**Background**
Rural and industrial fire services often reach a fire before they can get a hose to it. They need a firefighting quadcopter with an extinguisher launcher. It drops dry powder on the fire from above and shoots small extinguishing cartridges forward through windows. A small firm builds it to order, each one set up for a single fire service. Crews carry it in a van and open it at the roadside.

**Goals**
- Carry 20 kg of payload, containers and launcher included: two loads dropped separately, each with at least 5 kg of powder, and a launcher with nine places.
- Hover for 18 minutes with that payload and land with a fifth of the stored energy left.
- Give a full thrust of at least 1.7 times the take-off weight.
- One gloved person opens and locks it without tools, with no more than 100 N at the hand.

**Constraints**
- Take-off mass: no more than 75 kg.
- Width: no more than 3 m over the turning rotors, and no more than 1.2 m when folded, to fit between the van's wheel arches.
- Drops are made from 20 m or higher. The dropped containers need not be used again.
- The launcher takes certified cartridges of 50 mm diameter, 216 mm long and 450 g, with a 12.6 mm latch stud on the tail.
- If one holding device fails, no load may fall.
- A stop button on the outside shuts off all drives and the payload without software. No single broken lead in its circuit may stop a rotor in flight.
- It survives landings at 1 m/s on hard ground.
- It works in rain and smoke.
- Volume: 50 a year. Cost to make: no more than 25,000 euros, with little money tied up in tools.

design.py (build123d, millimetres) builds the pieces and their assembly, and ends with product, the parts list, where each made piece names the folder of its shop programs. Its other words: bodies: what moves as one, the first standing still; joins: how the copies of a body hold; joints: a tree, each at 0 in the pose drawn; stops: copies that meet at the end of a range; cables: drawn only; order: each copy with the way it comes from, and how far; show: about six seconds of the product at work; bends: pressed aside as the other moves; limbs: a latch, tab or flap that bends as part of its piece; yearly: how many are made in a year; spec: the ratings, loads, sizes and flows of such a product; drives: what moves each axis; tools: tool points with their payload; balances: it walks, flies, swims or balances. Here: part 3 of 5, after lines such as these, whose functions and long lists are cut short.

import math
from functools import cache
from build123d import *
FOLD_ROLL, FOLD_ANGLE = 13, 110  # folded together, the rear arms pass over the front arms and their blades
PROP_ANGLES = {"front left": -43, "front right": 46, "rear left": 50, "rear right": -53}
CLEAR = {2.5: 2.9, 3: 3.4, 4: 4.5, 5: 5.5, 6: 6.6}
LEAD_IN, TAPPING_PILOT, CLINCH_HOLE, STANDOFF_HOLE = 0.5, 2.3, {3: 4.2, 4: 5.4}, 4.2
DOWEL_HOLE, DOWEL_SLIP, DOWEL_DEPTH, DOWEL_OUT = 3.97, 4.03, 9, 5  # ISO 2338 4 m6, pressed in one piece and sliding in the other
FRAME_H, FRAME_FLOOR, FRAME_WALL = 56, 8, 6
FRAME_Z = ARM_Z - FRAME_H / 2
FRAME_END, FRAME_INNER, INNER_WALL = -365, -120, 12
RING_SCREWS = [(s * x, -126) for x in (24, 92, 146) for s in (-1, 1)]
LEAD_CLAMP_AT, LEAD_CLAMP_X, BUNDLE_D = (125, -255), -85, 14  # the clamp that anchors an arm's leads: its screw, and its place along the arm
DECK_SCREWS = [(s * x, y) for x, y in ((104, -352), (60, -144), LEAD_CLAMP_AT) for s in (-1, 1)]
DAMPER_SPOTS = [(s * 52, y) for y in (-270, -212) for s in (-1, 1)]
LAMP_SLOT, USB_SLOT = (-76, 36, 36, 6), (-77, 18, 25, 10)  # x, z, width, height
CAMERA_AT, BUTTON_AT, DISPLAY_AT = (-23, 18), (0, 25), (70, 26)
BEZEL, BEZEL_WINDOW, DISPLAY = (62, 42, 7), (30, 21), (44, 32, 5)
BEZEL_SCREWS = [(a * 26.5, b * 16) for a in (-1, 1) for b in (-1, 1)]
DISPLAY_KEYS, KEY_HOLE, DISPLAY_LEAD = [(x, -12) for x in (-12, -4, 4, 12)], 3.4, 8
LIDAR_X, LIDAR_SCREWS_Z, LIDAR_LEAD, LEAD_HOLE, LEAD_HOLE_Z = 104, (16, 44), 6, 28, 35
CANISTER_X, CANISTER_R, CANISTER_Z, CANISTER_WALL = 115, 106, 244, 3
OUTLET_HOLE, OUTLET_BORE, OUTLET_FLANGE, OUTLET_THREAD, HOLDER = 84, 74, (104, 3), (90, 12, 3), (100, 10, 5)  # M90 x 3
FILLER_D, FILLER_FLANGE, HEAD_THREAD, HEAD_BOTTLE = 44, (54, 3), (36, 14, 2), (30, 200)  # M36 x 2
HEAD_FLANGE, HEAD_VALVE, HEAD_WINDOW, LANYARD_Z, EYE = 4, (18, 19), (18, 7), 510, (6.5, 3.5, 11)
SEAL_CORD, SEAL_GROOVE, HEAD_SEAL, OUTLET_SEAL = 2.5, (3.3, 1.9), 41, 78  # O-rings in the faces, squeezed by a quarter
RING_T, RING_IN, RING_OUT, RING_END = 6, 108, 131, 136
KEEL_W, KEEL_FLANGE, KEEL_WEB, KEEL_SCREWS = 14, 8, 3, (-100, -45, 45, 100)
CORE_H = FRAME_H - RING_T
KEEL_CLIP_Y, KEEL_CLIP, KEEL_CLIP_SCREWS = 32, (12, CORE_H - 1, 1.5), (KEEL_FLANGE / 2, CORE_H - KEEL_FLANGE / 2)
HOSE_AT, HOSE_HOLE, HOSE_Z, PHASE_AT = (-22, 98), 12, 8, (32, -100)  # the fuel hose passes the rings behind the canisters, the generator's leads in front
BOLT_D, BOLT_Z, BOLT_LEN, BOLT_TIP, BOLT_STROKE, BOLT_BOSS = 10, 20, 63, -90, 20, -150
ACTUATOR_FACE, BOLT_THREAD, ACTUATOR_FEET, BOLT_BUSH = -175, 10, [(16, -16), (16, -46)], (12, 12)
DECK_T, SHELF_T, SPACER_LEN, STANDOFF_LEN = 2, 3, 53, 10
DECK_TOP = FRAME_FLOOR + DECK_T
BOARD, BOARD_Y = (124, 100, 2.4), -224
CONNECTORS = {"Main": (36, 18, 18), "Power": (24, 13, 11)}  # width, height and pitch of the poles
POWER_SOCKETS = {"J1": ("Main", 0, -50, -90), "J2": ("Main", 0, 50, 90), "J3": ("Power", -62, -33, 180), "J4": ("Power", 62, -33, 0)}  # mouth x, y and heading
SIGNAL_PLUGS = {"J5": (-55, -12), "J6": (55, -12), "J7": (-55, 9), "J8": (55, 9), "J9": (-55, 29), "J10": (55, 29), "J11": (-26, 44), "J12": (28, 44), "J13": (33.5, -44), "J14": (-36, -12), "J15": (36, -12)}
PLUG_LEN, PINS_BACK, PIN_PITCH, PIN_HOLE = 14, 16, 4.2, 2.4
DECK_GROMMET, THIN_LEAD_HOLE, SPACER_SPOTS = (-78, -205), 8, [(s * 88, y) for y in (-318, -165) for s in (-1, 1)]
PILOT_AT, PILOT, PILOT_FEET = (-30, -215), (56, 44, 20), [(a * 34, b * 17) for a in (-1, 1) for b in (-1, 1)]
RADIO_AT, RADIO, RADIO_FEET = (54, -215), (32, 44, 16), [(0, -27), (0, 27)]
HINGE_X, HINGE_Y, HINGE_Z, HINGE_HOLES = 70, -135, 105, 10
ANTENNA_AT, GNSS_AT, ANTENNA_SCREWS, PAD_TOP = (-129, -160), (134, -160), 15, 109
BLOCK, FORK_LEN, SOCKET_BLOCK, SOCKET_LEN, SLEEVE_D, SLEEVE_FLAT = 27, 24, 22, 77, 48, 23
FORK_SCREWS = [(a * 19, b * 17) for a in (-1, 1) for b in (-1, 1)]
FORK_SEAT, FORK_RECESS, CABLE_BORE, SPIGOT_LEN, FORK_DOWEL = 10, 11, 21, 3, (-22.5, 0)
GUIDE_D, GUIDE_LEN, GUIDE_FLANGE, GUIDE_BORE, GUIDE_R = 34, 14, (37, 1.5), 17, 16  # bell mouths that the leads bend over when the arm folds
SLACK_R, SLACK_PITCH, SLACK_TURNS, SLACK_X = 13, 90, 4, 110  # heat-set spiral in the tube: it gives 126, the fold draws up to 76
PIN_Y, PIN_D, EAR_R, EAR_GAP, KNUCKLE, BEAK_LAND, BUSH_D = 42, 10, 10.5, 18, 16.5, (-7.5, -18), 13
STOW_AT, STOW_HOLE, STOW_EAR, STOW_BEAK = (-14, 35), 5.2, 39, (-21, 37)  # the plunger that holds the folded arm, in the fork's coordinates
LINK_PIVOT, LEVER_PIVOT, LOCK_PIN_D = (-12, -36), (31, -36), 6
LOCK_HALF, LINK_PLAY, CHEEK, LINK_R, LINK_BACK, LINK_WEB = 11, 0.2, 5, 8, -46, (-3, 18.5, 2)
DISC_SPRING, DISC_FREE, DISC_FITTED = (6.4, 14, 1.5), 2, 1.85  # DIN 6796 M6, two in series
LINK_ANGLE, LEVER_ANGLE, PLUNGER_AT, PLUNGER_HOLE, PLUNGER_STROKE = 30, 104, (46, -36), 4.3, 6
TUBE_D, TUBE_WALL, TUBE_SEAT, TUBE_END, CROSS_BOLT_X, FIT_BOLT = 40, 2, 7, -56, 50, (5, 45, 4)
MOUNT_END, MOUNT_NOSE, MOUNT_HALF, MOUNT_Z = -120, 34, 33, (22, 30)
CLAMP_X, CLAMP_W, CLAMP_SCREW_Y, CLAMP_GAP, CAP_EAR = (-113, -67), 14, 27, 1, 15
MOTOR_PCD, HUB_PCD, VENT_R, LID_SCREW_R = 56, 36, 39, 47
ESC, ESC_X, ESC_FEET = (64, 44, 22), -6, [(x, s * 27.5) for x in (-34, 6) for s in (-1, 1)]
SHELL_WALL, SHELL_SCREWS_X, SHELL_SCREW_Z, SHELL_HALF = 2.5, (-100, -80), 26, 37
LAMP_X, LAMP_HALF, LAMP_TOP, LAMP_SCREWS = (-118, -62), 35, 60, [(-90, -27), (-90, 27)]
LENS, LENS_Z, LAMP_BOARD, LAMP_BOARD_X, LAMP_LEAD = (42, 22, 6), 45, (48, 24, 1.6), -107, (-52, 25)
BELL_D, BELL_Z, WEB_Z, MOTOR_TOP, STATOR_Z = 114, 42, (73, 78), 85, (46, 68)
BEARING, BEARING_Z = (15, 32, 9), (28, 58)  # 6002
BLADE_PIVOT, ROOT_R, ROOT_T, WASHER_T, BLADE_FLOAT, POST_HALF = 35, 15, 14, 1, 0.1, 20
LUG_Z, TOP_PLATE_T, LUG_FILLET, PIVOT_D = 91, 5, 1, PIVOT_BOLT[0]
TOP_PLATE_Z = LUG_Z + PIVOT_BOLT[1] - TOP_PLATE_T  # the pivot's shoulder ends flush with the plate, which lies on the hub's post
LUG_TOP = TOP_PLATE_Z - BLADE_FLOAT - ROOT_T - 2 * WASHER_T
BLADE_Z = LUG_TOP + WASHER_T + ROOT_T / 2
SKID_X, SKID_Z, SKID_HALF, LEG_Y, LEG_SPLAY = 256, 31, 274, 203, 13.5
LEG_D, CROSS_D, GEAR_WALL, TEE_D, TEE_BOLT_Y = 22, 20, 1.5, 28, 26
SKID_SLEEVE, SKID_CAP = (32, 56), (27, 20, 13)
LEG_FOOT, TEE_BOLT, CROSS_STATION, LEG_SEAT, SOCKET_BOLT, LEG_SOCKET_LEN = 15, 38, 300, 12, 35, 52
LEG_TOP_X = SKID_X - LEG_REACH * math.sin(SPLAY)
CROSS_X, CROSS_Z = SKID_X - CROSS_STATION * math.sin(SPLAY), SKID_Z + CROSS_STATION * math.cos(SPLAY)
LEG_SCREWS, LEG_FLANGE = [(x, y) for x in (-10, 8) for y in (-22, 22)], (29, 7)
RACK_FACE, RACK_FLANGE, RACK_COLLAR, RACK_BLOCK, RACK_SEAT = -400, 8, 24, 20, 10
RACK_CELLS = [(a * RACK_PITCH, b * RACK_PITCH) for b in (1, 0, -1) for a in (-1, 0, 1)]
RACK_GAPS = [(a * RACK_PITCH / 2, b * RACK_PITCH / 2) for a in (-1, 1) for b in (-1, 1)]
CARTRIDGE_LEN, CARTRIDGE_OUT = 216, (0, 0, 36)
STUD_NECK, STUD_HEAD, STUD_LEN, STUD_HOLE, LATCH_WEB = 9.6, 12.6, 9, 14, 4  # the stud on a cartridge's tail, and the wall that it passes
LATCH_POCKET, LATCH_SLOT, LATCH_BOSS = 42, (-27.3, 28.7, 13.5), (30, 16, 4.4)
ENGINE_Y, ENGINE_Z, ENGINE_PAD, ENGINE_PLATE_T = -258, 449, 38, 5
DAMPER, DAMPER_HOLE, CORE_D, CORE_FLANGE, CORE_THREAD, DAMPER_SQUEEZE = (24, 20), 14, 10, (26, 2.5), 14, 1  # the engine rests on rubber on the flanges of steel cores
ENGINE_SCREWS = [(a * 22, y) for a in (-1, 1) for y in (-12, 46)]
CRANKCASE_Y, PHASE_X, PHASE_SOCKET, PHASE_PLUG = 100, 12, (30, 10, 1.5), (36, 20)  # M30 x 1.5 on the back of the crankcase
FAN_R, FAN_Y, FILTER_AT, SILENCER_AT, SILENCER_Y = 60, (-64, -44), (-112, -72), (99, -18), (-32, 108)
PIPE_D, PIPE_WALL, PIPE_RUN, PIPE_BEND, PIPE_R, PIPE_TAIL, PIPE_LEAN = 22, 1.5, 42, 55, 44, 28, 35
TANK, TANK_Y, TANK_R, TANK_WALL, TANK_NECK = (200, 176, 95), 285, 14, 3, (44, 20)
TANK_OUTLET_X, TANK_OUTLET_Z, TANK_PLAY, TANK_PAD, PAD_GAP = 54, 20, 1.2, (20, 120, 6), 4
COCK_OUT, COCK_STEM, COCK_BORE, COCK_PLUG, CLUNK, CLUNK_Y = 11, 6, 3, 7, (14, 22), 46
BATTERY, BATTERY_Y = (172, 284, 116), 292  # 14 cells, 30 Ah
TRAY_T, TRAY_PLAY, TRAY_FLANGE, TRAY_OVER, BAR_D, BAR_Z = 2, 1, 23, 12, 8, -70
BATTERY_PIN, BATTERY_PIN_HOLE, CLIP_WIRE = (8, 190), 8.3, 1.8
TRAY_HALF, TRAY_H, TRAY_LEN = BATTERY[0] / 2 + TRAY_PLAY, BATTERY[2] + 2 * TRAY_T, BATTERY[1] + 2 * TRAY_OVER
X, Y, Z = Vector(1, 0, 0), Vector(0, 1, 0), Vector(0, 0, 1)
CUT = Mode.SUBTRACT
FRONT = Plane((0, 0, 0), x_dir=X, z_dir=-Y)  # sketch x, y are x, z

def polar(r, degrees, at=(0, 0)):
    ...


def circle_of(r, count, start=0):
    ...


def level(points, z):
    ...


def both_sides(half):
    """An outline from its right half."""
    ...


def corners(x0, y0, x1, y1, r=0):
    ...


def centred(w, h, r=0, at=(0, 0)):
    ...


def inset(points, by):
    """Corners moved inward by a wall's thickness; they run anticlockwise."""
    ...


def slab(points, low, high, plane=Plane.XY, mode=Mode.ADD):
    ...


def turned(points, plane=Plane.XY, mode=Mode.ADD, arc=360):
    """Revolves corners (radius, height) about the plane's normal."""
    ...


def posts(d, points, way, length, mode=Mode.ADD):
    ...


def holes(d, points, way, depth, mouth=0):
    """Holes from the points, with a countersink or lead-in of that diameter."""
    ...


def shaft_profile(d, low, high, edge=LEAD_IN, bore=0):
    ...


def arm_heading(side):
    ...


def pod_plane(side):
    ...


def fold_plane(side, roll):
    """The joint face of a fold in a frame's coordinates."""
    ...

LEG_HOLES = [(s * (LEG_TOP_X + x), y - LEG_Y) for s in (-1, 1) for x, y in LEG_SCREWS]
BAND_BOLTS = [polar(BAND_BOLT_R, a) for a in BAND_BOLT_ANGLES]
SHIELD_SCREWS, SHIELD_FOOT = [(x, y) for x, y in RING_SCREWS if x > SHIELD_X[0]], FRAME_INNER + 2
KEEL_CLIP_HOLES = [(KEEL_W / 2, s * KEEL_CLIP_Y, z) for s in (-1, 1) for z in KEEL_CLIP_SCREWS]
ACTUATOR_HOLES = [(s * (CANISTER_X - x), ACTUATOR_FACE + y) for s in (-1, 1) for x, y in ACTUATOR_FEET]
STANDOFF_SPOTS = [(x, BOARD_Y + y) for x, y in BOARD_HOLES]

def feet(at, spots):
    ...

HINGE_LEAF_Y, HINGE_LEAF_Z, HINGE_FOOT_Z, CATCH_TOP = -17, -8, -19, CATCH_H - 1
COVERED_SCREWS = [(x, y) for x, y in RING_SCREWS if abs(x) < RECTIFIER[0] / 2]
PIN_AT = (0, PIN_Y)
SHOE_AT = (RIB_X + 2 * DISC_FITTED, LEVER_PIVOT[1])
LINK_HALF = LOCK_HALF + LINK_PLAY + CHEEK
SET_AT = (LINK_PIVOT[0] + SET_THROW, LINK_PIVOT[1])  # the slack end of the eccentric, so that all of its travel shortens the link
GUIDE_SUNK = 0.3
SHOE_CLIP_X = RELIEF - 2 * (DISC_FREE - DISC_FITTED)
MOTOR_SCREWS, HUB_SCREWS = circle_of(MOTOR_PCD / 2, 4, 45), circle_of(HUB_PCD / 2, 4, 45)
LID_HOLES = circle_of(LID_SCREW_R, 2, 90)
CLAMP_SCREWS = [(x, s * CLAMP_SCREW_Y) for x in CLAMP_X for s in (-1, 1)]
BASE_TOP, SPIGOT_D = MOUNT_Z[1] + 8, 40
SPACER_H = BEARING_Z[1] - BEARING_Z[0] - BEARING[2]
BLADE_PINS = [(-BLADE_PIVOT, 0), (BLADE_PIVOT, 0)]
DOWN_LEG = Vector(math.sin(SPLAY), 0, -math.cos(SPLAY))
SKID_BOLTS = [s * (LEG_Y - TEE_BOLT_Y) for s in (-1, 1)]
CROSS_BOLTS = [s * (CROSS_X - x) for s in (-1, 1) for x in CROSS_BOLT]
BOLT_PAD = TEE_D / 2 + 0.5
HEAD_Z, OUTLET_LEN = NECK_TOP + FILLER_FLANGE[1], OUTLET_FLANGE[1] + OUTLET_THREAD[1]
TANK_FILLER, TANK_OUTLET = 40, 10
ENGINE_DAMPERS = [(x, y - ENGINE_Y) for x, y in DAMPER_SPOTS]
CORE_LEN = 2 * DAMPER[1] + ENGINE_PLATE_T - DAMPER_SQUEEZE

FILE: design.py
@cache
def make_lead_clamp():
    reach, high = (Vector(*LEAD_CLAMP_AT) - fold_plane(1, 0).origin).dot(Z.cross(arm_heading(1))), FRAME_H / 2 - DECK_TOP
    with BuildPart() as clamp:
        slab([(-5, 0), (reach + 4, 0), (reach + 4, high), (reach - 4, high), (reach - 4, 2, 3), (-5, 2)], -5, 5, FRONT)
        posts(BUNDLE_D + 4, [(reach, -5, high)], Y, 10)
        holes(BUNDLE_D, [(reach, -5, high)], Y, 10)
        holes(CLEAR[4], [(0, 0, 0)], Z, 2)
    return clamp.part


@cache
def make_tank_pad():
    with BuildPart() as pad:
        slab(centred(*TANK_PAD[:2]), -TANK_PAD[2], 0)
    return pad.part


@cache
def make_grommet(hole, wall, bore):
    lip = hole / 2 + round(hole / 14, 1)
    with BuildPart() as grommet:
        turned([(bore / 2, -1.5), (lip, -1.5), (lip, 0), (hole / 2, 0), (hole / 2, wall), (lip, wall), (lip, wall + 1.5), (bore / 2, wall + 1.5)])
    return grommet.part


@cache
def make_lead_bush():
    with BuildPart() as bush:
        turned([(7, -7.5), (7.95, -7.5), (7.95, 0), (9.5, 0), (9.5, 1.5), (7, 1.5)])
    return bush.part


@cache
def make_actuator(side):
    spots = [(-side * x, y) for x, y in ACTUATOR_FEET]
    with BuildPart() as case:
        slab(centred(18, 2 * (BOLT_Z - DECK_TOP), 2), 0, 58, FRONT)
        slab(corners(-side * 20.5, -52, -side * 5, -10, 2), DECK_TOP - BOLT_Z, DECK_TOP - BOLT_Z + 3)
        holes(CLEAR[3], level(spots, DECK_TOP - BOLT_Z), Z, 3)
        holes(7.1, [(0, 0, 0)], -Y, 10 + BOLT_STROKE)
    return case.part


ROD_OUT = BOLT_TIP - BOLT_LEN - ACTUATOR_FACE


@cache
def make_actuator_rod():
    with BuildPart() as rod:
        posts(7, [(0, -10, 0)], Y, 10 + ROD_OUT)
        posts(4, [(0, ROD_OUT, 0)], Y, 8)
    return rod.part


@cache
def make_plunger_body(d, length):
    with BuildPart() as body:
        with BuildSketch():
            RegularPolygon(d / 2 + 1, 6, major_radius=False)
        extrude(amount=-9)
        posts(d, [(0, 0, 0)], Z, length)
        holes(d / 2 + 0.05, [(0, 0, -9)], Z, 9 + length)
    return body.part


@cache
def make_plunger_pin(d, length, out):
    with BuildPart() as pin:
        turned([(0, -18), (8, -18, 2), (8, -13, 1), (5, -9), (d / 4, -9), (d / 4, length + out - 0.5), (d / 4 - 0.5, length + out), (0, length + out)])
    return pin.part


@cache
def make_hinge_foot():
    with BuildPart() as leaf:
        posts(8, [(-16, 0, 0), (6, 0, 0)], X, 10)
        slab(both_sides([(16, -25, 2), (16, -2), (6, -2), (6, -12)]), 0.5, 2.5, FRONT)
        posts(4, [(-6, 0, 0)], X, 12)
        holes(CLEAR[3], [(s * HINGE_HOLES, 0, HINGE_FOOT_Z) for s in (-1, 1)], -Y, 5)
    return leaf.part


@cache
def make_hinge_leaf():
    with BuildPart() as leaf:
        posts(8, [(-6, 0, 0)], X, 12)
        slab([(-1, -1), (-3, 1), (-6.5, -3), (-6.5, HINGE_LEAF_Z - 2), (-2.7, HINGE_LEAF_Z - 2), (-2.7, -3.5)], -6, 6, Plane.YZ)
        slab(corners(-16, -25, 16, -6, 2), HINGE_LEAF_Z - 2, HINGE_LEAF_Z)
        holes(4, [(-6, 0, 0)], X, 12)
        holes(3.2, [(s * HINGE_HOLES, HINGE_LEAF_Y, HINGE_LEAF_Z) for s in (-1, 1)], -Z, 2)
    return leaf.part


@cache
def make_antenna():
    with BuildPart() as antenna:
        slab(centred(40, 14, 6.9), 0, 2)
        turned([(0, 2), (7.5, 2), (7.5, 24, 1), (3, 24), (3, 29), (0, 29)])
        holes(3.2, [(s * ANTENNA_SCREWS, 0, 0) for s in (-1, 1)], Z, 2)
    return antenna.part


@cache
def make_gnss_antenna():
    with BuildPart() as antenna:
        turned([(0, -15), (4, -15), (4, 0), (15, 0), (14, 13, 3), (0, 13)])
    return antenna.part


@cache
def make_panel_insert(w, h, pocket):
    """Lamp bar or service socket, fitted from behind the nose face."""
    with BuildPart() as unit:
        slab(centred(w - 0.1, h - 0.1, 2.8), -FRAME_WALL, -0.5)
        slab(centred(w + 4, h + 4, 1), -FRAME_WALL - 10, -FRAME_WALL)
        if pocket:
            slab(centred(w - 6, h - 4, 0.5), -FRAME_WALL - 4, 0, mode=CUT)
    return unit.part


@cache
def make_camera():
    with BuildPart() as camera:
        turned([(0, -28), (7, -28), (7, -FRAME_WALL), (6, -FRAME_WALL), (6, 0), (4.5, 0), (3, -1), (0, -0.4)])
    return camera.part


@cache
def make_power_button():
    with BuildPart() as button:
        turned([(0, -24), (7, -24), (7, -12), (8, -12), (8, 0), (9.5, 0), (9.5, 4), (8.5, 6), (6, 6), (6, 5), (5.5, 5), (5.5, 7), (0, 7.5)])
    return button.part


@cache
def make_display():
    with BuildPart() as display:
        slab(centred(*DISPLAY[:2], 3), 0, DISPLAY[2])
        slab(centred(BEZEL_WINDOW[0] - 0.4, BEZEL_WINDOW[1] - 0.4, 2, (-2, 3)), DISPLAY[2], BEZEL[2] - 0.5)
        posts(3, level(DISPLAY_KEYS, DISPLAY[2]), Z, 3)
    return display.part


@cache
def make_height_sensor():
    with BuildPart() as lidar:
        slab(centred(18, 38, 3), 0, 3)
        slab(centred(20, 20, 2), 0, 20)
        holes(CLEAR[3], [(0, s * (LIDAR_SCREWS_Z[1] - LIDAR_SCREWS_Z[0]) / 2, 0) for s in (-1, 1)], Z, 3)
        holes(7, [(s * 4.5, -10, 14) for s in (-1, 1)], Y, 2)
    return lidar.part


@cache
def make_engine():
    with BuildPart() as engine:
        turned([(0, -CRANKCASE_Y), (30, -CRANKCASE_Y), (34, -72), (36, -70), (36, 30), (54, 34), (54, -FAN_Y[1] - 2), (6, -FAN_Y[1] - 2), (6, -FAN_Y[0] - 6), (0, -FAN_Y[0] - 6)], FRONT)
        slab(corners(-30, -20, 30, 54, 5), 10, ENGINE_PAD)
        turned([(0, -146), (4, -146), (5, -132), (8, -131), (8, -122), (14, -120), (25, -117), (25, -20), (0, -20)])
        for z in range(-84, -40, 7):
            slab(centred(100, 70, 14), z, z + 3)
        posts(72, [(0, 0, z) for z in range(-117, -86, 6)], Z, 3)
        posts(36, [(-20, 0, -20)], -X, 26)
        posts(PHASE_SOCKET[0], [(PHASE_X, CRANKCASE_Y, 0)], Y, PHASE_SOCKET[1])
        holes(5, level(ENGINE_SCREWS, ENGINE_PAD), -Z, 12)
    return engine.part


@cache
def make_generator_plug():  # body and screw ring are one piece, without key and contacts
    (d, deep, _), (ring, length) = PHASE_SOCKET, PHASE_PLUG
    with BuildPart() as plug:
        turned([(d / 2, 0), (ring / 2, 0), (ring / 2, deep + 4, 1), (d / 2, deep + 4), (d / 2 - 2, length, 1), (0, length), (0, deep), (d / 2, deep)])
    return plug.part


@cache
def make_engine_fan():
    back, front = -FAN_Y[1], -FAN_Y[0]
    with BuildPart() as fan:
        turned([(6.05, back), (FAN_R, back), (FAN_R, front, 1), (FAN_R - 4, front, 1), (FAN_R - 4, back + 3), (24, back + 3), (24, front, 1), (11, front), (11, front - 6), (6.05, front - 6)], FRONT)
        with BuildSketch(FRONT.offset(back + 2)):
            with BuildLine():
                ThreePointArc((23, 0), (40, 1), (55, 15))
                Line((55, 15), (53.5, 19))
                ThreePointArc((53.5, 19), (39, 4.5), (22.5, 3.5))
                Line((22.5, 3.5), (23, 0))
            vane = make_face(mode=Mode.PRIVATE)
            with PolarLocations(0, 11):
                add(vane)
        extrude(amount=front - back - 4)
        holes(3.5, [(x, -front, z) for x, z in circle_of(16, 4, 20)], Y, 5)
    return fan.part

@cache
def make_carburettor():
    x, z = FILTER_AT
    with BuildPart() as carb:
        slab(corners(-88, -38, -52, 10, 5), -20, 20, FRONT)
        posts(36, [(-46, 0, -20)], -X, 8)
        posts(14, [(-68, -20, -12)], -Y, 8)
        posts(12, [(-74, 0, 10)], Z, 12)
        with BuildLine(Plane.XZ) as path:
            FilletPolyline((-86, -24), (x, -24), (x, z - 8), radius=20)
        with BuildSketch(Plane((-86, 0, -24), z_dir=X)):
            Circle(14)
        sweep(path=path.line)
    return carb.part


@cache
def make_air_filter():
    with BuildPart() as element:
        turned([(13.6, -8), (13.6, 6), (18, 6), (18, 0), (32, 0, 1), (32, -7), (25, -7), (25, -36), (28, -36), (28, -41, 2), (0, -41), (0, -8)])
        with BuildSketch(Plane.XY.offset(-36)):
            with PolarLocations(26, 36):
                Rectangle(4, 2)
        extrude(amount=29)
    return element.part


@cache
def make_silencer():
    (x, z), (front, rear) = SILENCER_AT, SILENCER_Y
    with BuildPart() as silencer:
        turned([(0, -rear), (30, -rear, 6), (30, -front, 4), (20, -front), (20, -front - 3), (14, -front - 3), (14, 4 - front), (PIPE_D / 2 + 0.1, 4 - front), (PIPE_D / 2 + 0.1, -front - 12), (0, -front - 12)], Plane((x, 0, z), x_dir=X, z_dir=-Y))
        with BuildLine(Plane.XZ) as path:
            FilletPolyline((50, -66), (x, -66), (x, z - 15), radius=22)
        with BuildSketch(Plane((50, 0, -66), z_dir=X)):
            Circle(11)
        sweep(path=path.line)
    return silencer.part


@cache
def make_filler_neck():
    r, high = TANK_NECK[0] / 2, TANK_NECK[1]
    with BuildPart() as neck:
        turned([(17, -TANK_WALL), (TANK_FILLER / 2, -TANK_WALL), (TANK_FILLER / 2, 0), (r + 6, 0), (r + 6, 2), (r, 2), (r, high), (17, high)])
    return neck.part


@cache
def make_tank_cap():
    with BuildPart() as cap:
        turned([(TANK_NECK[0] / 2, -17), (26, -17), (26, 3, 2), (0, 4), (0, 0), (TANK_NECK[0] / 2, 0)])
    return cap.part


@cache
def make_tank_outlet():
    r, bore = TANK_OUTLET / 2, COCK_STEM / 2 - 0.2
    with BuildPart() as bush:
        turned([(bore, -7), (r - 0.5, -7), (r + 1.2, -TANK_WALL - 1), (r + 0.4, -TANK_WALL), (r + 0.4, 0), (8, 0), (8, 4), (bore, 4)])
    return bush.part


@cache
def make_fuel_cock():
    r = COCK_STEM / 2
    with BuildPart() as body:
        turned([(0, -COCK_OUT - 14), (r - 1, -COCK_OUT - 14), (r, -COCK_OUT - 10), (r, 4 - COCK_OUT), (5, 4 - COCK_OUT), (5, 7), (2.5, 7), (2.5, 16), (0, 16)], FRONT)
        posts(12, [(0, 0, -7)], Z, 14)
        holes(COCK_BORE, [(0, -16, 0)], Y, COCK_OUT + 30)
        holes(COCK_PLUG + 0.05, [(0, 0, 7)], -Z, 12)
    return body.part


@cache
def make_cock_lever():
    with BuildPart() as lever:
        posts(COCK_PLUG, [(0, 0, -5)], Z, 13)
        slab(corners(-4.5, -18, 4.5, 4.5, 4), 7, 12)
        holes(COCK_BORE, [(0, -5, 0)], Y, 10)
    return lever.part


@cache
def make_fuel_pick_up():
    r = CLUNK[0] / 2
    with BuildPart() as clunk:
        turned([(0, -CLUNK[1]), (r, -CLUNK[1], 2), (r, 0, 2), (2, 0), (2, 8), (0, 8)], FRONT)
    return clunk.part


def seal_groove(bore):
    """The corners of a groove for an O-ring, in a face at z = 0."""
    (wide, deep), r = SEAL_GROOVE, bore / 2 - 0.2
    return [(r, 0), (r, deep), (r + wide, deep), (r + wide, 0)]


@cache
def make_discharge_head():  # a sealed unit that its lanyard opens; only its outside is drawn
    (d, length, _), (bottle, deep), (valve, high), rim = HEAD_THREAD, HEAD_BOTTLE, HEAD_VALVE, FILLER_FLANGE[0] / 2
    with BuildPart() as head:
        turned([(0, -deep), (bottle / 2, -deep, 12), (bottle / 2, -length), (d / 2, -length), (d / 2, 0), *seal_groove(HEAD_SEAL), (rim, 0), (rim, HEAD_FLANGE), (valve / 2, HEAD_FLANGE), (valve / 2, high, 2), (0, high)])
        with BuildSketch(Plane.XY.offset(HEAD_FLANGE)):
            RegularPolygon(15, 6, major_radius=False)
        extrude(amount=6)
    return head.part


@cache
def make_head_neck():
    (d, length, _), (flange, thick) = HEAD_THREAD, FILLER_FLANGE
    with BuildPart() as neck:
        turned([(d / 2, thick - length), (FILLER_D / 2, thick - length), (FILLER_D / 2, 0), (flange / 2, 0), (flange / 2, thick), (d / 2, thick)])
    return neck.part


@cache
def make_outlet_neck():
    r, (flange, thick), bore = OUTLET_THREAD[0] / 2, OUTLET_FLANGE, OUTLET_BORE / 2
    with BuildPart() as neck:
        turned([(bore, -CANISTER_WALL), (OUTLET_HOLE / 2, -CANISTER_WALL), (OUTLET_HOLE / 2, 0), (flange / 2, 0), (flange / 2, thick), (r, thick), (r, OUTLET_LEN), (bore, OUTLET_LEN)])
    return neck.part


@cache
def make_bursting_disc():  # the domed foil and its screw holder are one piece
    r, bore, (outside, skirt, rim) = OUTLET_THREAD[0] / 2, OUTLET_BORE / 2, HOLDER
    with BuildPart() as disc:
        turned([(r, -skirt), (outside / 2, -skirt), (outside / 2, rim, 1), (bore, rim), (bore, 0.5), (bore / 2, 3.5, 150), (0, 3.5), (0, 3), (bore / 2, 3, 150), (bore, 0), *seal_groove(OUTLET_SEAL), (r, 0)])
    return disc.part


@cache
def make_lanyard_eye():
    r, wire, high = EYE
    with BuildPart() as eye:
        turned([(0, -16), (2, -16), (2.5, -15.5), (2.5, 0), (4.75, 0), (4.75, 2), (3, high - r), (0, high - r)])
        with Locations(FRONT.location * Pos(0, high)):
            Torus(r, wire / 2)
    return eye.part


CLIP_AT = 2 * (TRAY_HALF + TRAY_T) + 1


@cache
def make_battery_pin():
    r = BATTERY_PIN[0] / 2
    with BuildPart() as pin:
        turned([(0, -3), (7, -3, 0.5), (7, 0), (r, 0), (r, BATTERY_PIN[1] - 2), (r - 1, BATTERY_PIN[1]), (0, BATTERY_PIN[1])])
        holes(2, [(-r, 0, CLIP_AT)], X, 2 * r)
    return pin.part


@cache
def make_spring_cotter():
    hug = (BATTERY_PIN[0] + CLIP_WIRE) / 2 - 0.2
    with BuildPart() as cotter:
        with BuildLine() as path:
            FilletPolyline((-14, 0), (30, 0), (30, 12), (18, 12), (8, hug - 1.4), (0, hug + 0.4), (-7, hug - 1.4), (-13, hug + 3), radius=4)
        with BuildSketch(Plane((-14, 0, 0), z_dir=X)):
            Circle(CLIP_WIRE / 2)
        sweep(path=path.line)
    return cotter.part


BATTERY_PLUG_Y = 122


@cache
def make_battery():
    with BuildPart() as pack:
        slab(centred(BATTERY[0], BATTERY[2], 6, (0, BATTERY[2] / 2)), -BATTERY[1] / 2, BATTERY[1] / 2, FRONT)
        slab(centred(34, 16, 2, (0, BATTERY_PLUG_Y)), BATTERY[2] - 14, BATTERY[2], mode=CUT)
        slab(centred(90, 22, 8, (0, 80)), -BATTERY[1] / 2, 14 - BATTERY[1] / 2, FRONT, CUT)
    return pack.part


@cache
def make_battery_plug():
    with BuildPart() as plug:
        slab(inset(centred(34, 16, 2), -0.02), -14, 0)  # a tight push fit in the pack
        slab(centred(48, 20, 4), 0, 4)
    return plug.part


@cache
def make_cartridge():  # a sealed unit that leaves its tube by itself on the sequencer's signal; only its outside is drawn
    nose, neck, head = CARTRIDGE_LEN, STUD_NECK / 2, STUD_HEAD / 2
    crest = neck - head - LATCH_WEB
    with BuildPart() as cartridge:
        turned([(0, -STUD_LEN), (neck + 0.2, -STUD_LEN), (head, crest - 0.5), (head, crest), (neck, -LATCH_WEB), (neck, 0), (0, 0)])  # the stud carries the contacts
        turned([(0, 0), (23, 0), (24.8, 3), (24.8, nose - 12), (23.5, nose - 11), (23.5, nose, 2), (10, nose), (10, nose + 3), (7.5, nose + 3), (7.5, nose - 6), (0, nose - 6)])
        with BuildSketch(Plane.XY.offset(nose)):
            Circle(18.5)
            Circle(12.5, mode=CUT)
            Rectangle(40, 5, rotation=45, mode=CUT)
            Rectangle(40, 5, rotation=-45, mode=CUT)
        extrude(amount=-6, mode=CUT)
    return cartridge.part


@cache
def make_rack_sequencer():  # its bosses keep the latch springs in; its sprung contacts are drawn pressed in by 2
    boss, bore, high = LATCH_BOSS
    with BuildPart() as box:
        slab(centred(150, 150, 15), 0, 3)
        slab(centred(110, 46, 5), 3, 24)
        posts(boss, level(RACK_CELLS, 0), -Z, high)
        holes(bore, level(RACK_CELLS, 0), -Z, high)
        posts(8, level(RACK_CELLS, 0), -Z, RACK_BLOCK - RACK_SEAT - STUD_LEN)
        holes(CLEAR[4], level(RACK_GAPS, 0), Z, 3)
    return box.part


@cache
def make_skid_cap():
    plug, (base, tip, high) = LEG_D / 2 - GEAR_WALL + 0.3, SKID_CAP
    with BuildPart() as cap:
        turned([(0, -15), (plug - 1, -15), (plug, -12), (plug, 0), (base / 2, 0), (tip / 2, high, 2), (0, high)])
    return cap.part


# ---------------------------------------------------------------- Standard parts
HEADS = {"ISO4762": {3: (5.5, 3), 4: (7, 4), 5: (8.5, 5), 6: (10, 6)}, "ISO7380": {2.5: (4.7, 1.4), 3: (5.7, 1.65), 4: (7.6, 2.2), 5: (9.5, 2.75), 6: (10.5, 3.3)},
         "ISO10642": {5: (11.2, 3.1), 6: (13.44, 3.72)}, "TAPPING": {2.9: (5.5, 2.4)}}
SHOULDER_HEADS = {5: (9, 4, 8), 8: (13, 5.5, 11)}  # ISO 7379: head, its height, length of thread
NUTS = {3: (5.5, 4), 4: (7, 5), 6: (10, 7), 8: (13, 4)}


@cache
def make_screw(standard, d, length):
    across, high = HEADS[standard][d]
    r, rim, tip = d / 2, across / 2, d * 0.12
    head = {"ISO4762": [(r, 0), (rim, 0), (rim, high * 0.9), (rim * 0.9, high), (0, high)], "ISO10642": [(r, -high), (rim, 0), (0, 0)]}.get(standard, [(r, 0), (rim, 0), (rim, high * 0.15), (rim * 0.8, high * 0.6), (rim * 0.42, high), (0, high)])
    with BuildPart() as screw:
        turned([(0, -length), (r - tip, -length), (r, tip - length), *head])
        with BuildSketch(Plane.XY.offset(head[-1][1])):
            RegularPolygon(d * 0.3, 6, major_radius=False)
        extrude(amount=-high * 0.55, mode=CUT)
    return screw.part


@cache
def make_shoulder_screw(d, length, thread):
    across, high, threaded = SHOULDER_HEADS[d]
    r, end = d / 2 - 0.02, -length - threaded
    with BuildPart() as screw:
        turned([(0, end), (thread / 2 - 0.5, end), (thread / 2, end + 0.5), (thread / 2, -length), (r, -length), (r, 0), (across / 2, 0), (across / 2, high), (0, high)])
        with BuildSketch(Plane.XY.offset(high)):
            RegularPolygon(d / 4, 6, major_radius=False)
        extrude(amount=-high * 0.55, mode=CUT)
    return screw.part


@cache
def make_nut(d):
    with BuildPart() as nut:
        with BuildSketch():
            RegularPolygon(NUTS[d][0] / 2, 6, major_radius=False)
            Circle(d / 2, mode=CUT)
        extrude(amount=NUTS[d][1])
    return nut.part


@cache
def make_clinch_nut(d):
    with BuildPart() as nut:
        turned([(d / 2, -0.9), (CLINCH_HOLE[d] / 2, -0.9), (CLINCH_HOLE[d] / 2, 0), (d - 0.05, 0), (d - 0.05, d / 2), (d / 2, d / 2)])
    return nut.part


@cache
def make_clip(groove, outside, thick):
    with BuildPart() as clip:
        turned(corners(groove / 2, 0, outside / 2, thick))
        slab(corners(0, -groove * 0.42, outside, groove * 0.42), 0, thick, mode=CUT)
    return clip.part


@cache
def make_dowel(d, length):
    with BuildPart() as pin:
        turned(shaft_profile(d, 0, length, 0.4))
    return pin.part


# ---------------------------------------------------------------- Places, order of assembly and wiring
places, bodies, joins, order, joints, stops, bends, drives, cables = {}, {"frame": []}, [], [], [], [], [], [], []
SCREW_NAMES = {"ISO4762": "Cap screw M", "ISO7380": "Button screw M", "ISO10642": "Countersunk screw M", "TAPPING": "Tapping screw "}
NUT_NAMES = {3: "Lock nut M3", 4: "Lock nut M4", 6: "Lock nut M6", 8: "Thin nut M8"}


def facing(point, way=Z, x=None):
    return Plane(point, x_dir=x, z_dir=way).location


def numbers(vector):
    return [round(v, 4) for v in vector]


class Bench:
    """A stretch of the assembly order, in the coordinates of the unit being built."""

    def __init__(self, base=Location(), body="frame", steps=None):
        self.base, self.body, self.steps = base, body, [] if steps is None else steps

    def point(self, *p):
        return numbers((self.base * Pos(*p)).position)

    def way(self, v):
        return numbers(Vector(self.point(*v)) - self.base.position)

    def place(self, piece, where=Location(), body=None):
        places.setdefault(piece, []).append(self.base * where)
        bodies.setdefault(body or self.body, []).append(copy := f"{piece}-{len(places[piece])}")
        return copy

    def step(self, copies, way=None, travel=60, path=None, **more):
        move = {"path": [self.way(v) for v in path]} if path else {"from": self.way(way), "travel": travel} if way else {}
        self.steps.append({"put": copies, **move, **more})
        return copies

    def put(self, piece, where=Location(), way=None, travel=60, body=None, **more):
        return self.step([self.place(piece, where, body)], way, travel, **more)[0]

    def row(self, piece, points, way, travel=30, face=None):
        return self.step([self.place(piece, facing(p, face or way)) for p in points], way, travel)

    def screws(self, standard, d, length, points, way):
        return self.row(f"{SCREW_NAMES[standard]}{d}x{length}", points, way, length + 1)

    def bolts(self, standard, d, length, points, way, grip):
        self.screws(standard, d, length, points, way)
        self.row(NUT_NAMES[d], [Vector(p) - way * grip for p in points], -way, length - grip + 1)

    def aside(self, where=Location(), body=None):
        return Bench(self.base * where, body or self.body)

    def within(self, where, body=None):
        return Bench(self.base * where, body or self.body, self.steps)

    def bring(self, name, other, way=None, travel=60, **more):
        self.steps.append({"group": name, "steps": other.steps})
        self.step(["@" + name], way, travel, **more)

    def via(self, point, way):
        return [self.body, self.point(*point), self.way(Vector(way).normalized())]

    def joint(self, name, kind, on, point, axis, **more):
        joints.append({"name": name, "type": kind, "on": on, "moves": name, "at": self.point(*point), "axis": self.way(axis), **more})


def cable(d, colour, *through):
    cables.append({"d": d, "finish": f"{colour} rubber", "through": list(through)})


world = Bench(steps=order)
nose, tail = world.within(Pos(0, 0, FRAME_Z)), world.within(Pos(0, 0, FRAME_Z) * Rot(0, 0, 180))
BOARD_TOP = FRAME_FLOOR + STANDOFF_LEN + BOARD[2]
SHELF_TOP, PILOT_DAMPER_H = DECK_TOP + SPACER_LEN + SHELF_T, 8
EYE_SPOTS = RING_SCREWS[2:4]


def build_frame():
    nose.put("Lower ring plate", Pos(0, 0, -RING_T))
    for end, piece in ((nose, "Nose frame"), (tail, "Tail frame")):
        frame = end.put(piece, way=Z)
        for y, way in ((FRAME_INNER, Y), (BOLT_BOSS, -Y)):
            joins.extend([bush, frame, "press"] for bush in end.row("Bolt bush", [(s * CANISTER_X, y, BOLT_Z) for s in (-1, 1)], way, 14, -way))
    nose.put("Keel", way=Z)
    for end in (nose, tail):
        end.screws("ISO4762", 5, 16, level([p for p in RING_SCREWS if end is tail or p not in SHIELD_SCREWS], -RING_T), -Z)
        end.put("Ring band", Pos(CANISTER_X, 0, 0), Z)
    nose.put("Ring plate", Pos(0, 0, CORE_H), Z)
    for z, way in ((CORE_H, Z), (-RING_T, -Z)):
        nose.step([nose.place("Hose grommet", Pos(*HOSE_AT, z)), nose.place("Wall grommet", Pos(*PHASE_AT, z))], way, 10)
    nose.screws("ISO7380", 5, 16, level(COVERED_SCREWS, FRAME_H), Z)
    tail.screws("ISO7380", 5, 16, level([p for p in RING_SCREWS if p not in EYE_SPOTS], FRAME_H), Z)
    tail.step([tail.place("Lanyard eye", Pos(*p, FRAME_H)) for p in EYE_SPOTS], Z, 17)
    nose.screws("ISO7380", 4, 12, [(0, y, FRAME_H) for y in KEEL_SCREWS], Z)
    nose.screws("ISO7380", 4, 12, [(0, y, -RING_T) for y in KEEL_SCREWS[::3]], -Z)
    nose.step([nose.place("Hose clip", facing((0, y, -RING_T), -Z, X)) for y in KEEL_SCREWS[1:3]], -Z, 20)
    nose.screws("ISO7380", 4, 16, [(0, y, -RING_T - 2) for y in KEEL_SCREWS[1:3]], -Z)
    for end in (nose, tail):
        end.bolts("ISO4762", 4, 70, [(CANISTER_X + x, y, FRAME_H) for x, y in BAND_BOLTS], Z, FRAME_H + RING_T)


def build_generator():
    unit = world.aside(Pos(0, ENGINE_Y, ENGINE_Z))
    engine, fan, carb, silencer = unit.step([unit.place("Engine"), unit.place("Engine fan", body="engine fan"), unit.place("Carburettor"), unit.place("Silencer")])
    joins.append([unit.put("Air filter", Pos(FILTER_AT[0], 0, FILTER_AT[1]), -Z, 20), carb, "press"])
    lean = Vector(math.cos(math.radians(PIPE_LEAN)), 0, -math.sin(math.radians(PIPE_LEAN)))
    joins.append([unit.put("Tail pipe", facing((SILENCER_AT[0], SILENCER_Y[0] + 12, SILENCER_AT[1]), -Y, lean), -Y, 20), silencer, "weld"])
    top = ENGINE_PAD + ENGINE_PLATE_T
    mount = unit.aside()
    mount.put("Engine plate", Pos(0, 0, ENGINE_PAD))
    mount.row("Engine damper", level(ENGINE_DAMPERS, top), Z, 6)
    mount.row("Engine damper", level(ENGINE_DAMPERS, ENGINE_PAD), -Z, 6)
    mount.row("Damper core", level(ENGINE_DAMPERS, top + DAMPER[1]), -Z, CORE_LEN + 2, Z)
    unit.bring("engine mount", mount, Z, 40)
    unit.screws("ISO4762", 5, 14, level(ENGINE_SCREWS, top), Z)
    world.bring("generator set", unit, path=[Z * -5, Y * -280])
    nose.screws("ISO10642", 6, 16, level(DAMPER_SPOTS, FRAME_FLOOR), Z)
    unit.joint("engine fan", "hinge", "frame", (0, FAN_Y[1], 0), Y)
    drives.append({"joint": "engine fan", "by": [engine, fan], "rated": 6, "peak": 7, "speed": 48000})


def leg_place(side):
    return Pos(side * SKID_X, 0, SKID_Z) * Rot(0, -side * LEG_SPLAY, 0)


def build_gear():
    for name, y in (("front", -LEG_Y), ("rear", LEG_Y)):
        trestle = world.aside(Pos(0, y, 0))
        trestle.put("Cross tube", facing((0, 0, CROSS_Z), X, -Z))
        for side in (-1, 1):
            turn = Rot(0, 0, 90 - 90 * side)
            trestle.put("Corner clamp", Pos(side * CROSS_X, 0, CROSS_Z) * turn, X * side)
            leg = trestle.within(leg_place(side))
            leg.put("Leg", Pos(0, 0, LEG_FOOT), -Z, 240)
            trestle.put("Leg socket", Pos(side * LEG_TOP_X, 0, FRAME_Z) * turn, Vector(-side * DOWN_LEG.X, 0, -DOWN_LEG.Z))
        outward = Y * math.copysign(1, y)
        trestle.bolts("ISO7380", 4, 35, [Vector(x, 0, CROSS_Z) + outward * BOLT_PAD for x in (*CROSS_BOLTS, -CROSS_X, CROSS_X)], outward, 2 * BOLT_PAD)
        world.bring(f"{name} legs", trestle, -Z, 80)
        (nose if y < 0 else tail).screws("ISO4762", 5, 14, level(LEG_HOLES, -LEG_FLANGE[1]), -Z)
        tops = [Vector(side * (LEG_TOP_X + DOWN_LEG.X * SOCKET_BOLT), y, FRAME_Z + DOWN_LEG.Z * SOCKET_BOLT) for side in (-1, 1)]
        world.bolts("ISO7380", 4, 35, [p + outward * BOLT_PAD for p in tops], outward, 2 * BOLT_PAD)
    for name, side in (("left", -1), ("right", 1)):
        skid = world.aside(leg_place(side))
        tube = skid.put("Skid", facing((0, 0, 0), Y, Z))
        for end in (-1, 1):
            skid.put("Skid tee", Pos(0, end * LEG_Y, 0) * Rot(0, 0, 90 + 90 * end), Y * end, 130)
            upright = Pos(0, end * (SKID_HALF - SKID_SLEEVE[1]), 0) * Rot(0, side * LEG_SPLAY, 0) * Rot(0, 0, 90 - 90 * end)
            joins.append([skid.put("Skid sleeve", upright, Y * end), tube, "glue"])
            joins.append([skid.put("Skid cap", facing((0, end * SKID_HALF, 0), Y * end), Y * end, 20), tube, "press"])
        skid.bolts("ISO7380", 4, 35, [(side * TEE_D / 2, y, 0) for y in SKID_BOLTS], X * side, TEE_D)
        leg = world.within(leg_place(side))
        leg.bring(f"{name} skid", skid, -Z)
        for end in (-1, 1):
            leg.bolts("ISO7380", 4, 35, [(0, end * (LEG_Y + TEE_D / 2), TEE_BOLT)], Y * end, TEE_D)


def socket_place(name):
    _, x, y, heading = POWER_SOCKETS[name]
    return Pos(x, BOARD_Y + y, BOARD_TOP) * Rot(0, 0, heading)


def pole_of(end, name, pole, way=1):
    _, high, pitch = CONNECTORS[POWER_SOCKETS[name][0]]
    return end.within(socket_place(name)).via((PLUG_LEN, pole * pitch / 2, high / 2), X * way)


def build_bay(end, name):
    floor = end.aside()
    deck = floor.put("Deck", Pos(0, 0, FRAME_FLOOR))
    pressed = floor.row("Standoff M3x10", level(STANDOFF_SPOTS, FRAME_FLOOR), -Z, face=Z) + floor.row("Clinch nut M3", level(ACTUATOR_HOLES, FRAME_FLOOR), -Z)
    if end is nose:
        floor.put("Deck grommet", Pos(*DECK_GROMMET, FRAME_FLOOR), Z, 10)
        floor.row("Shelf spacer", level(SPACER_SPOTS, DECK_TOP), Z)
        floor.screws("ISO7380", 4, 10, level(SPACER_SPOTS, FRAME_FLOOR), -Z)
    joins.extend([copy, deck, "press"] for copy in pressed)
    end.bring(f"{name} deck", floor, Z, 70)
    end.screws("ISO7380", 4, 8, level(DECK_SCREWS[:4], DECK_TOP), Z)
    end.step([end.place("Lead clamp", facing((side * LEAD_CLAMP_AT[0], LEAD_CLAMP_AT[1], DECK_TOP), Z, Z.cross(arm_heading(side)) * -side)) for side in (-1, 1)], Z, 50)
    end.screws("ISO7380", 4, 12, level(DECK_SCREWS[4:], DECK_TOP + 2), Z)
    unit = end.aside()
    board = unit.put("Distribution board", Pos(0, BOARD_Y, BOARD_TOP - BOARD[2]))
    sockets = unit.step([unit.place(f"{kind} socket", socket_place(j)) for j, (kind, *_) in POWER_SOCKETS.items()], Z, 10)
    joins.extend([copy, board, "solder"] for copy in sockets)
    end.bring(f"{name} board", unit, Z)
    end.screws("ISO7380", 3, 8, level(STANDOFF_SPOTS, BOARD_TOP), Z)
    for j, socket in zip(POWER_SOCKETS, sockets):
        joins.append([end.within(socket_place(j)).put(f"{POWER_SOCKETS[j][0]} plug", path=[X * 11, Z * 50]), socket, "press"])  # plugs hold by their sprung contacts


releases = {-1: {}, 1: {}}


def build_releases(end, name):
    """Each canister rests on two opposite bolts; either one holds it."""
    for hand, side in (("left", -1), ("right", 1)):
        canister = side if end is nose else -side
        body, unit = f"{name} {'left' if canister < 0 else 'right'} release", end.within(Pos(side * CANISTER_X, ACTUATOR_FACE, BOLT_Z))
        pair = unit.step([unit.place(f"Actuator {hand}"), unit.place("Actuator rod", body=body)], path=[Y * -7, Z * 50])
        end.screws("ISO7380", 3, 8, [(x, y, DECK_TOP + 3) for x, y in ACTUATOR_HOLES if x * side > 0], Z)
        releases[canister][body] = bolt = unit.put("Release bolt", facing((0, ROD_OUT, 0), Y, Z), body=body, path=[Y * 70, Z * 70])
        joins.append([bolt, pair[1], "glue"])  # thread locker
        unit.joint(body, "slide", "frame", (0, ROD_OUT, 0), -Y, range=[0, BOLT_STROKE])
        drives.append({"joint": body, "by": pair, "rated": 80, "peak": 100, "speed": 12})


def on_nose_face(spot, out=0):
    return facing((spot[0], FRAME_END - out, spot[1]), -Y, X)


def build_avionics():
    for piece, slot in (("Service socket", USB_SLOT), ("Lamp bar", LAMP_SLOT)):
        joins.append([nose.put(piece, on_nose_face(slot), path=[Y * 8, Z * 50]), "Nose frame-1", "glue"])
    nose.put("Camera", on_nose_face(CAMERA_AT), path=[Y * 8, Z * 50])
    nose.put("Power button", on_nose_face(BUTTON_AT), -Y, 30)
    nose.put("Display", on_nose_face(DISPLAY_AT), -Y, 10)
    nose.put("Display bezel", on_nose_face(DISPLAY_AT), -Y, 20)
    nose.screws("ISO7380", 2.5, 12, [(x, FRAME_END - BEZEL[2], z) for x, z in feet(DISPLAY_AT, BEZEL_SCREWS)], -Y)
    nose.put("Shelf", Pos(0, 0, SHELF_TOP - SHELF_T), Z)
    nose.screws("ISO7380", 4, 12, level(SPACER_SPOTS, SHELF_TOP), Z)
    nose.row("Controller damper", level(feet(PILOT_AT, PILOT_FEET), SHELF_TOP), Z)
    for piece, spot, lugs, z in (("Radio", RADIO_AT, RADIO_FEET, SHELF_TOP), ("Flight controller", PILOT_AT, PILOT_FEET, SHELF_TOP + PILOT_DAMPER_H)):
        nose.put(piece, Pos(*spot, z), Z)
        nose.screws("ISO7380", 3, 6, level(feet(spot, lugs), z + 3), Z)
    nose.step([nose.place("Keel clip", facing((KEEL_W / 2, s * KEEL_CLIP_Y, CORE_H / 2), X, Y)) for s in (-1, 1)], X, 20)
    nose.step([nose.place("Button screw M3x8", facing(Vector(p) + X * KEEL_CLIP[2], X)) for p in KEEL_CLIP_HOLES], path=[X * 60, Z * 120])
    tail.put("Wall grommet", facing((0, FRAME_END, LEAD_HOLE_Z), Y), -Y, 12)
    tail.put("Height sensor", on_nose_face((LIDAR_X, sum(LIDAR_SCREWS_Z) / 2)), -Y, 20)
    tail.screws("ISO7380", 3, 8, [(LIDAR_X, FRAME_END - 3, z) for z in LIDAR_SCREWS_Z], -Y)


def build_pod(pod, name):
    """Motor, mount, speed controller and lamp; gives the mount, the pair of stator and magnet ring, and the rotor's turn."""
    rotor = f"{name} rotor"
    spin = Rot(0, 0, PROP_ANGLES[name] - pod.base.orientation.Z)
    base = pod.put("Motor base")
    for z in reversed(BEARING_Z):
        ring, _ = pod.step([pod.place("Bearing outer ring", Pos(0, 0, z)), pod.place("Bearing inner ring", Pos(0, 0, z), rotor)], -Z, 45)
        joins.append([ring, base, "glue"])
        if z > BEARING_Z[0]:
            pod.put("Outer spacer", Pos(0, 0, z - SPACER_H), -Z, 35)
            pod.put("Inner spacer", Pos(0, 0, z - SPACER_H), -Z, 35, rotor)
    joins.append([pod.put("Lead bush", Pos(VENT_R, 0, BASE_TOP), Z, 40), base, "glue"])
    joins.append([stator := pod.put("Stator", way=Z, travel=30), base, "glue"])
    top = pod.aside(spin, rotor)
    bell = top.put("Motor bell")
    joins.append([magnets := top.put("Magnet ring", way=-Z, travel=30), bell, "glue"])
    joins.append([shaft := top.put("Motor shaft", way=Z), bell, "press"])
    top.put("Motor lid", way=Z, travel=15)
    top.screws("ISO7380", 3, 12, level(LID_HOLES, MOTOR_TOP), Z)
    pod.bring(f"{name} bell", top, Z, 50)
    pod.put("Shaft retainer", Pos(0, 0, BEARING_Z[0] - 2), -Z, 10, rotor)
    joins.append([*pod.within(spin, rotor).screws("ISO7380", 6, 12, [(0, 0, BEARING_Z[0] - 2)], -Z), shaft, "glue"])  # thread locker
    mount = pod.put("Motor mount", way=-Z, travel=20)
    joins.append([pod.put("Dowel 4x12", Pos(CLAMP_X[1], 0, MOUNT_Z[1] - 12.5), Z, 15), mount, "press"])
    pod.put("Lamp grommet", Pos(*LAMP_LEAD, MOUNT_Z[0]), Z, 12)
    pod.screws("ISO10642", 5, 16, level(MOTOR_SCREWS, MOUNT_Z[0]), -Z)
    pod.put("Speed controller", facing((ESC_X, 0, MOUNT_Z[0]), -Z, X), -Z, 30)
    pod.screws("ISO7380", 3, 10, level(ESC_FEET, MOUNT_Z[0] - 3), -Z)
    lamp = pod.aside()
    housing = lamp.put("Lamp housing")
    joins.append([lamp.put("Lamp lens", facing((LAMP_X[0], 0, LENS_Z), -X, Y), -X, 10), housing, "glue"])
    lamp.put("Lamp board", facing((LAMP_BOARD_X, 0, MOUNT_Z[1] + LAMP_BOARD[1] / 2), -X, -Y), -Z, 30)
    pod.bring(f"{name} lamp", lamp, Z, 40)
    pod.screws("TAPPING", 2.9, 16, level(LAMP_SCREWS, MOUNT_Z[0]), -Z)
    return mount, [stator, magnets], spin


def build_propeller(hub, name, hand):
    rotor, prop = hub.body, hub.aside()
    post = prop.put("Propeller hub")
    prop.row("Shoulder screw", level(BLADE_PINS, LUG_Z), -Z, 45)
    prop.row("Blade washer", level(BLADE_PINS, LUG_TOP), Z, 35)
    for letter, (x, _) in zip("BA", BLADE_PINS):
        blade = prop.put("Blade CCW" if hand > 0 else "Blade CW", Pos(x, 0, BLADE_Z) * Rot(0, 0, 180 * (x < 0)), Z, 35, f"{name} blade {letter}")
        washer = prop.put("Blade washer", Pos(x, 0, BLADE_Z + ROOT_T / 2), Z, 20)
        hub.joint(f"{name} blade {letter}", "hinge", rotor, (x, 0, BLADE_Z), Z, range=[-90, 90], holds_by=[washer, blade])
        stops.extend({"joint": f"{name} blade {letter}", "at": angle, "between": [blade, post]} for angle in (-90, 90))
    prop.row("Wave washer", level(BLADE_PINS, TOP_PLATE_Z - BLADE_FLOAT), Z, 20)  # these give the blades their friction
    prop.put("Hub plate", Pos(0, 0, TOP_PLATE_Z), Z, 20)
    prop.row("Washer M6", level(BLADE_PINS, TOP_PLATE_Z + TOP_PLATE_T), Z, 12)
    prop.row("Lock nut M6", level(BLADE_PINS, TOP_PLATE_Z + TOP_PLATE_T + 1.6), Z, 12)  # tight on the shoulder
    return prop


stowed, unlocked, spins, propellers = {}, {}, {}, []
BUNDLE = [(6.3, "red", 0, -3.3), (6.3, "black", 0, 3.3), (3.5, "grey", 4.2, 0), (3.5, "grey", -4.2, 0)]  # an arm's leads in their sleeve: size, colour, y, z

def build_arm(end, side, name, roll):
    arm, up = f"{name} arm", Z * side
    root = end.within(fold_plane(side, roll).location)
    joins.append([root.put("Dowel 4x12", facing((DOWEL_OUT - FORK_LEN, *FORK_DOWEL), -X), X, 15), "Nose frame-1" if end is nose else "Tail frame-1", "press"])
    fork = root.put("Arm fork", way=X, travel=20)
    root.screws("ISO4762", 6, 25, [(-FORK_SEAT, y, z) for y, z in FORK_SCREWS], X)
    joins.append([root.put("Lead guide", facing((-GUIDE_SUNK, 0, 0), -X), X, 20), fork, "glue"])
    pod = end.aside(pod_plane(side).location, arm)
    mount, motor, spin = build_pod(pod, name)
    tube = pod.put("Arm tube right" if side * roll > 0 else "Arm tube left", way=-Z, travel=30)
    caps = pod.step([pod.place("Clamp cap", facing((x, 0, 0), X, Y)) for x in CLAMP_X], -Z, 30)
    joins.extend([copy, tube, "clamp"] for copy in [mount, *caps])
    pod.screws("ISO4762", 5, 25, level(CLAMP_SCREWS, -CAP_EAR), -Z)
    fairing = pod.aside()
    joins.append([fairing.put("Pod shell"), fairing.put("Pod collar", way=Z, travel=10), "glue"])
    pod.bring(f"{name} fairing", fairing, -Z, 75)
    for way in (-1, 1):
        pod.screws("ISO7380", 3, 10, [(x, way * SHELL_HALF, SHELL_SCREW_Z) for x in SHELL_SCREWS_X], Y * way)
    inner = Bench(root.base, arm, pod.steps)
    joins.append([socket := inner.put("Arm socket", way=-X, travel=75), tube, "glue"])
    inner.row("Fitted bolt", [X * CROSS_BOLT_X + up * SLEEVE_FLAT], up, 56)  # in reamed holes, it sets the rotor plumb while the glue cures
    inner.row("Washer M4", [X * CROSS_BOLT_X - up * SLEEVE_FLAT], -up, 10)
    inner.row("Lock nut M4", [X * CROSS_BOLT_X - up * (SLEEVE_FLAT + 0.8)], -up, 10)
    joins.append([inner.put("Lead guide", facing((GUIDE_SUNK, 0, 0), X), -X, 20), socket, "glue"])
    for way in (-1, 1):
        joins.append([inner.row("Hinge bush", [(*PIN_AT, way * KNUCKLE)], Z * way, 16)[0], socket, "glue"])
    stack = inner.aside(facing((*SHOE_AT, 0), X, Y))
    shoe = stack.put("Cam shoe")
    for z, face in ((0, -Z), (-2 * DISC_FITTED, Z)):
        stack.row("Disc spring", [(0, 0, z)], -Z, 20, face)
    inner.bring(f"{name} shoe", stack, X, 20)
    inner.put("E clip 5", facing((SHOE_CLIP_X, SHOE_AT[1], 0), -X, Y), -Y, 12)
    root.bring(f"{name} boom", pod, X, 30)

    def pin(bench, piece, spot, half, clip, thick, out):
        bench.row(piece, [Vector(*spot) + up * half], up, 2 * half + 5)
        bench.put(clip, facing(Vector(*spot) - up * (half + 0.1 + thick), up, -out), out, 12)

    pin(root, "Hinge pin", PIN_AT, BLOCK, "E clip 8", 1, Y)
    lock = root.aside(body=f"{name} link")
    link = lock.put("Lock link")
    handle = lock.aside(body=f"{name} lever")
    lever = handle.put("Lock lever")
    for way in (-1, 1):
        joins.append([handle.row("Lever bush", [(*LEVER_PIVOT, way * LOCK_HALF)], Z * way, 12, Z * -way)[0], lever, "press"])
    lock.bring(f"{name} handle", handle, Y, 20)
    pin(lock, "Lock pin", LEVER_PIVOT, LINK_HALF, "E clip 5", 0.7, -Y)
    root.bring(f"{name} lock", lock, path=[Vector(1, 0, 0), Y * -30])
    pivot = root.within(Pos(*SET_AT, 0) * Rot(0, 0, -90), f"{name} link")
    pivot.put("Set pin", Pos(0, 0, LINK_HALF), Z, 2 * LINK_HALF + 5)
    pivot.row("Washer M4", [(0, 0, -LINK_HALF)], -Z, 5)
    pivot.screws("ISO7380", 4, 8, [(0, 0, -LINK_HALF - 0.8)], -Z)
    seat = facing(Vector(*PLUNGER_AT) - up * LINK_HALF, up, X)
    plunger = root.step([root.place("Plunger body", seat, f"{name} link"), root.place("Plunger pin", seat, f"{name} plunger")], -up, 15)
    seat = facing(Vector(*STOW_AT) - up * BLOCK, up, X)
    catch = root.step([root.place("Stow plunger body", seat), root.place("Stow plunger pin", seat, f"{name} stow plunger")], -up, 20)

    turn = (90 - spin.orientation.Z + 180) % 360 - 180
    pulled = {f"{name} plunger": PLUNGER_STROKE}
    free = {**pulled, f"{name} lever": LEVER_ANGLE}
    stow = {f"{name} rotor": turn, f"{name} blade A": 90, f"{name} blade B": -90}
    root.joint(arm, "hinge", "frame", (*PIN_AT, 0), Z, range=[0, FOLD_ANGLE], after={**free, f"{name} link": LINK_ANGLE, f"{name} stow plunger": PLUNGER_STROKE, **stow}, holds_by=[lever, shoe])
    root.joint(f"{name} link", "hinge", "frame", (*LINK_PIVOT, 0), -Z, range=[0, LINK_ANGLE], after=free, holds_by=[lever, shoe])
    root.joint(f"{name} lever", "hinge", f"{name} link", (*LEVER_PIVOT, 0), -Z, range=[0, LEVER_ANGLE], after=pulled, holds_by=[plunger[1], lever])
    root.joint(f"{name} plunger", "slide", f"{name} link", (*PLUNGER_AT, 0), -up, range=[0, PLUNGER_STROKE], holds_by=plunger)
    root.joint(f"{name} stow plunger", "slide", "frame", (*STOW_AT, 0), -up, range=[0, PLUNGER_STROKE], holds_by=catch)
    hand = 1 if name in ("front left", "rear right") else -1
    pod.joint(f"{name} rotor", "hinge", arm, (0, 0, WEB_Z[0]), Z)
    stops.extend({"joint": arm, "at": angle, "between": [socket, fork]} for angle in (0, FOLD_ANGLE))
    stops.extend([{"joint": f"{name} link", "at": LINK_ANGLE, "between": [link, fork]}, {"joint": f"{name} lever", "at": 0, "between": [lever, socket]},
                  {"joint": f"{name} lever", "at": LEVER_ANGLE, "between": [lever, link]}])
    drives.append({"joint": f"{name} rotor", "by": motor, "rated": 8, "peak": 15, "speed": 19200})  # 158 N and 7.5 N m at 2,270 rpm in hover; 310 N at 3,200 rpm
    hub = Bench(pod.base * spin, f"{name} rotor", order)
    propellers.append((hub, name, build_propeller(hub, name, hand)))
    stowed.update(stow), unlocked.update(free), spins.update({f"{name} rotor": hand})

    (x, y), (u, v) = [SIGNAL_PLUGS[j] for j in (("J6", "J15") if side > 0 else ("J5", "J14"))]
    starts = [[pole_of(end, "J4" if side > 0 else "J3", pole)] for pole in (-1, 1)] + [[end.via((x, BOARD_Y + y, BOARD_TOP), Z), end.via((x + side * 16, BOARD_Y + y - 2, 38), (side, -0.2, 0)), root.via((LEAD_CLAMP_X - 14, 7, 0), (1, -0.4, 0))],
        [end.via((u, BOARD_Y + v, BOARD_TOP), Z), end.via((side * 60, BOARD_Y - 20, 41), (side, -0.5, 0)), root.via((LEAD_CLAMP_X - 14, -5.5, side * 4), (1, 0.1, side * -0.35))]]
    ends = [[pod.via((x, -side * pole * 7, 5), X) for x in (MOUNT_END, ESC_X - ESC[0] / 2)] for pole in (-1, 1)] + [[pod.via((MOUNT_END, 0, 2 + side * 8), X), pod.via((ESC_X - ESC[0] / 2, 0, 7 + side * 4), X)],
        [pod.via((MOUNT_END, 0, 2 - side * 8), X), pod.via((ESC_X - ESC[0] / 2, 0, 7 - side * 4), X)]]
    for k, (d, colour, y, z) in enumerate(BUNDLE):
        turns, spiral = [(-100, 100, 0, 180)[k] + 90 * n for n in range(4 * SLACK_TURNS + 1)], []
        for n, angle in enumerate(turns):
            spiral.append(inner.via((SLACK_X + n * SLACK_PITCH / 4, *polar(SLACK_R, angle)), (SLACK_PITCH, *polar(2 * math.pi * SLACK_R, angle + 90))))
        cable(d, colour, *starts[k], root.via((LEAD_CLAMP_X, y, z), X), root.via((-FORK_LEN, y, z), X), root.via((-GUIDE_LEN, y, z), X), inner.via((GUIDE_LEN, y, z), X),
              inner.via((CROSS_BOLT_X, y + 9.5, z), X), *spiral, *ends[k])
    for y, colour in ((-4.3, "red"), (0, "black"), (4.3, "blue")):
        cable(4, colour, pod.via((ESC_X + ESC[0] / 2, y, 10), X), pod.via((VENT_R + 2, y, 25), Z), pod.via((VENT_R + 2, y, STATOR_Z[0] - 3.5), Z))
    cable(2.5, "grey", pod.via((ESC_X - ESC[0] / 2, 18, 10), -X), pod.via((*LAMP_LEAD, 21), Z), pod.via((*LAMP_LEAD, 30), Z), pod.via((LAMP_X[1] - 1, LAMP_LEAD[1] - 3, 38), -X), pod.via((LAMP_BOARD_X + 5, 0, 36), -X))
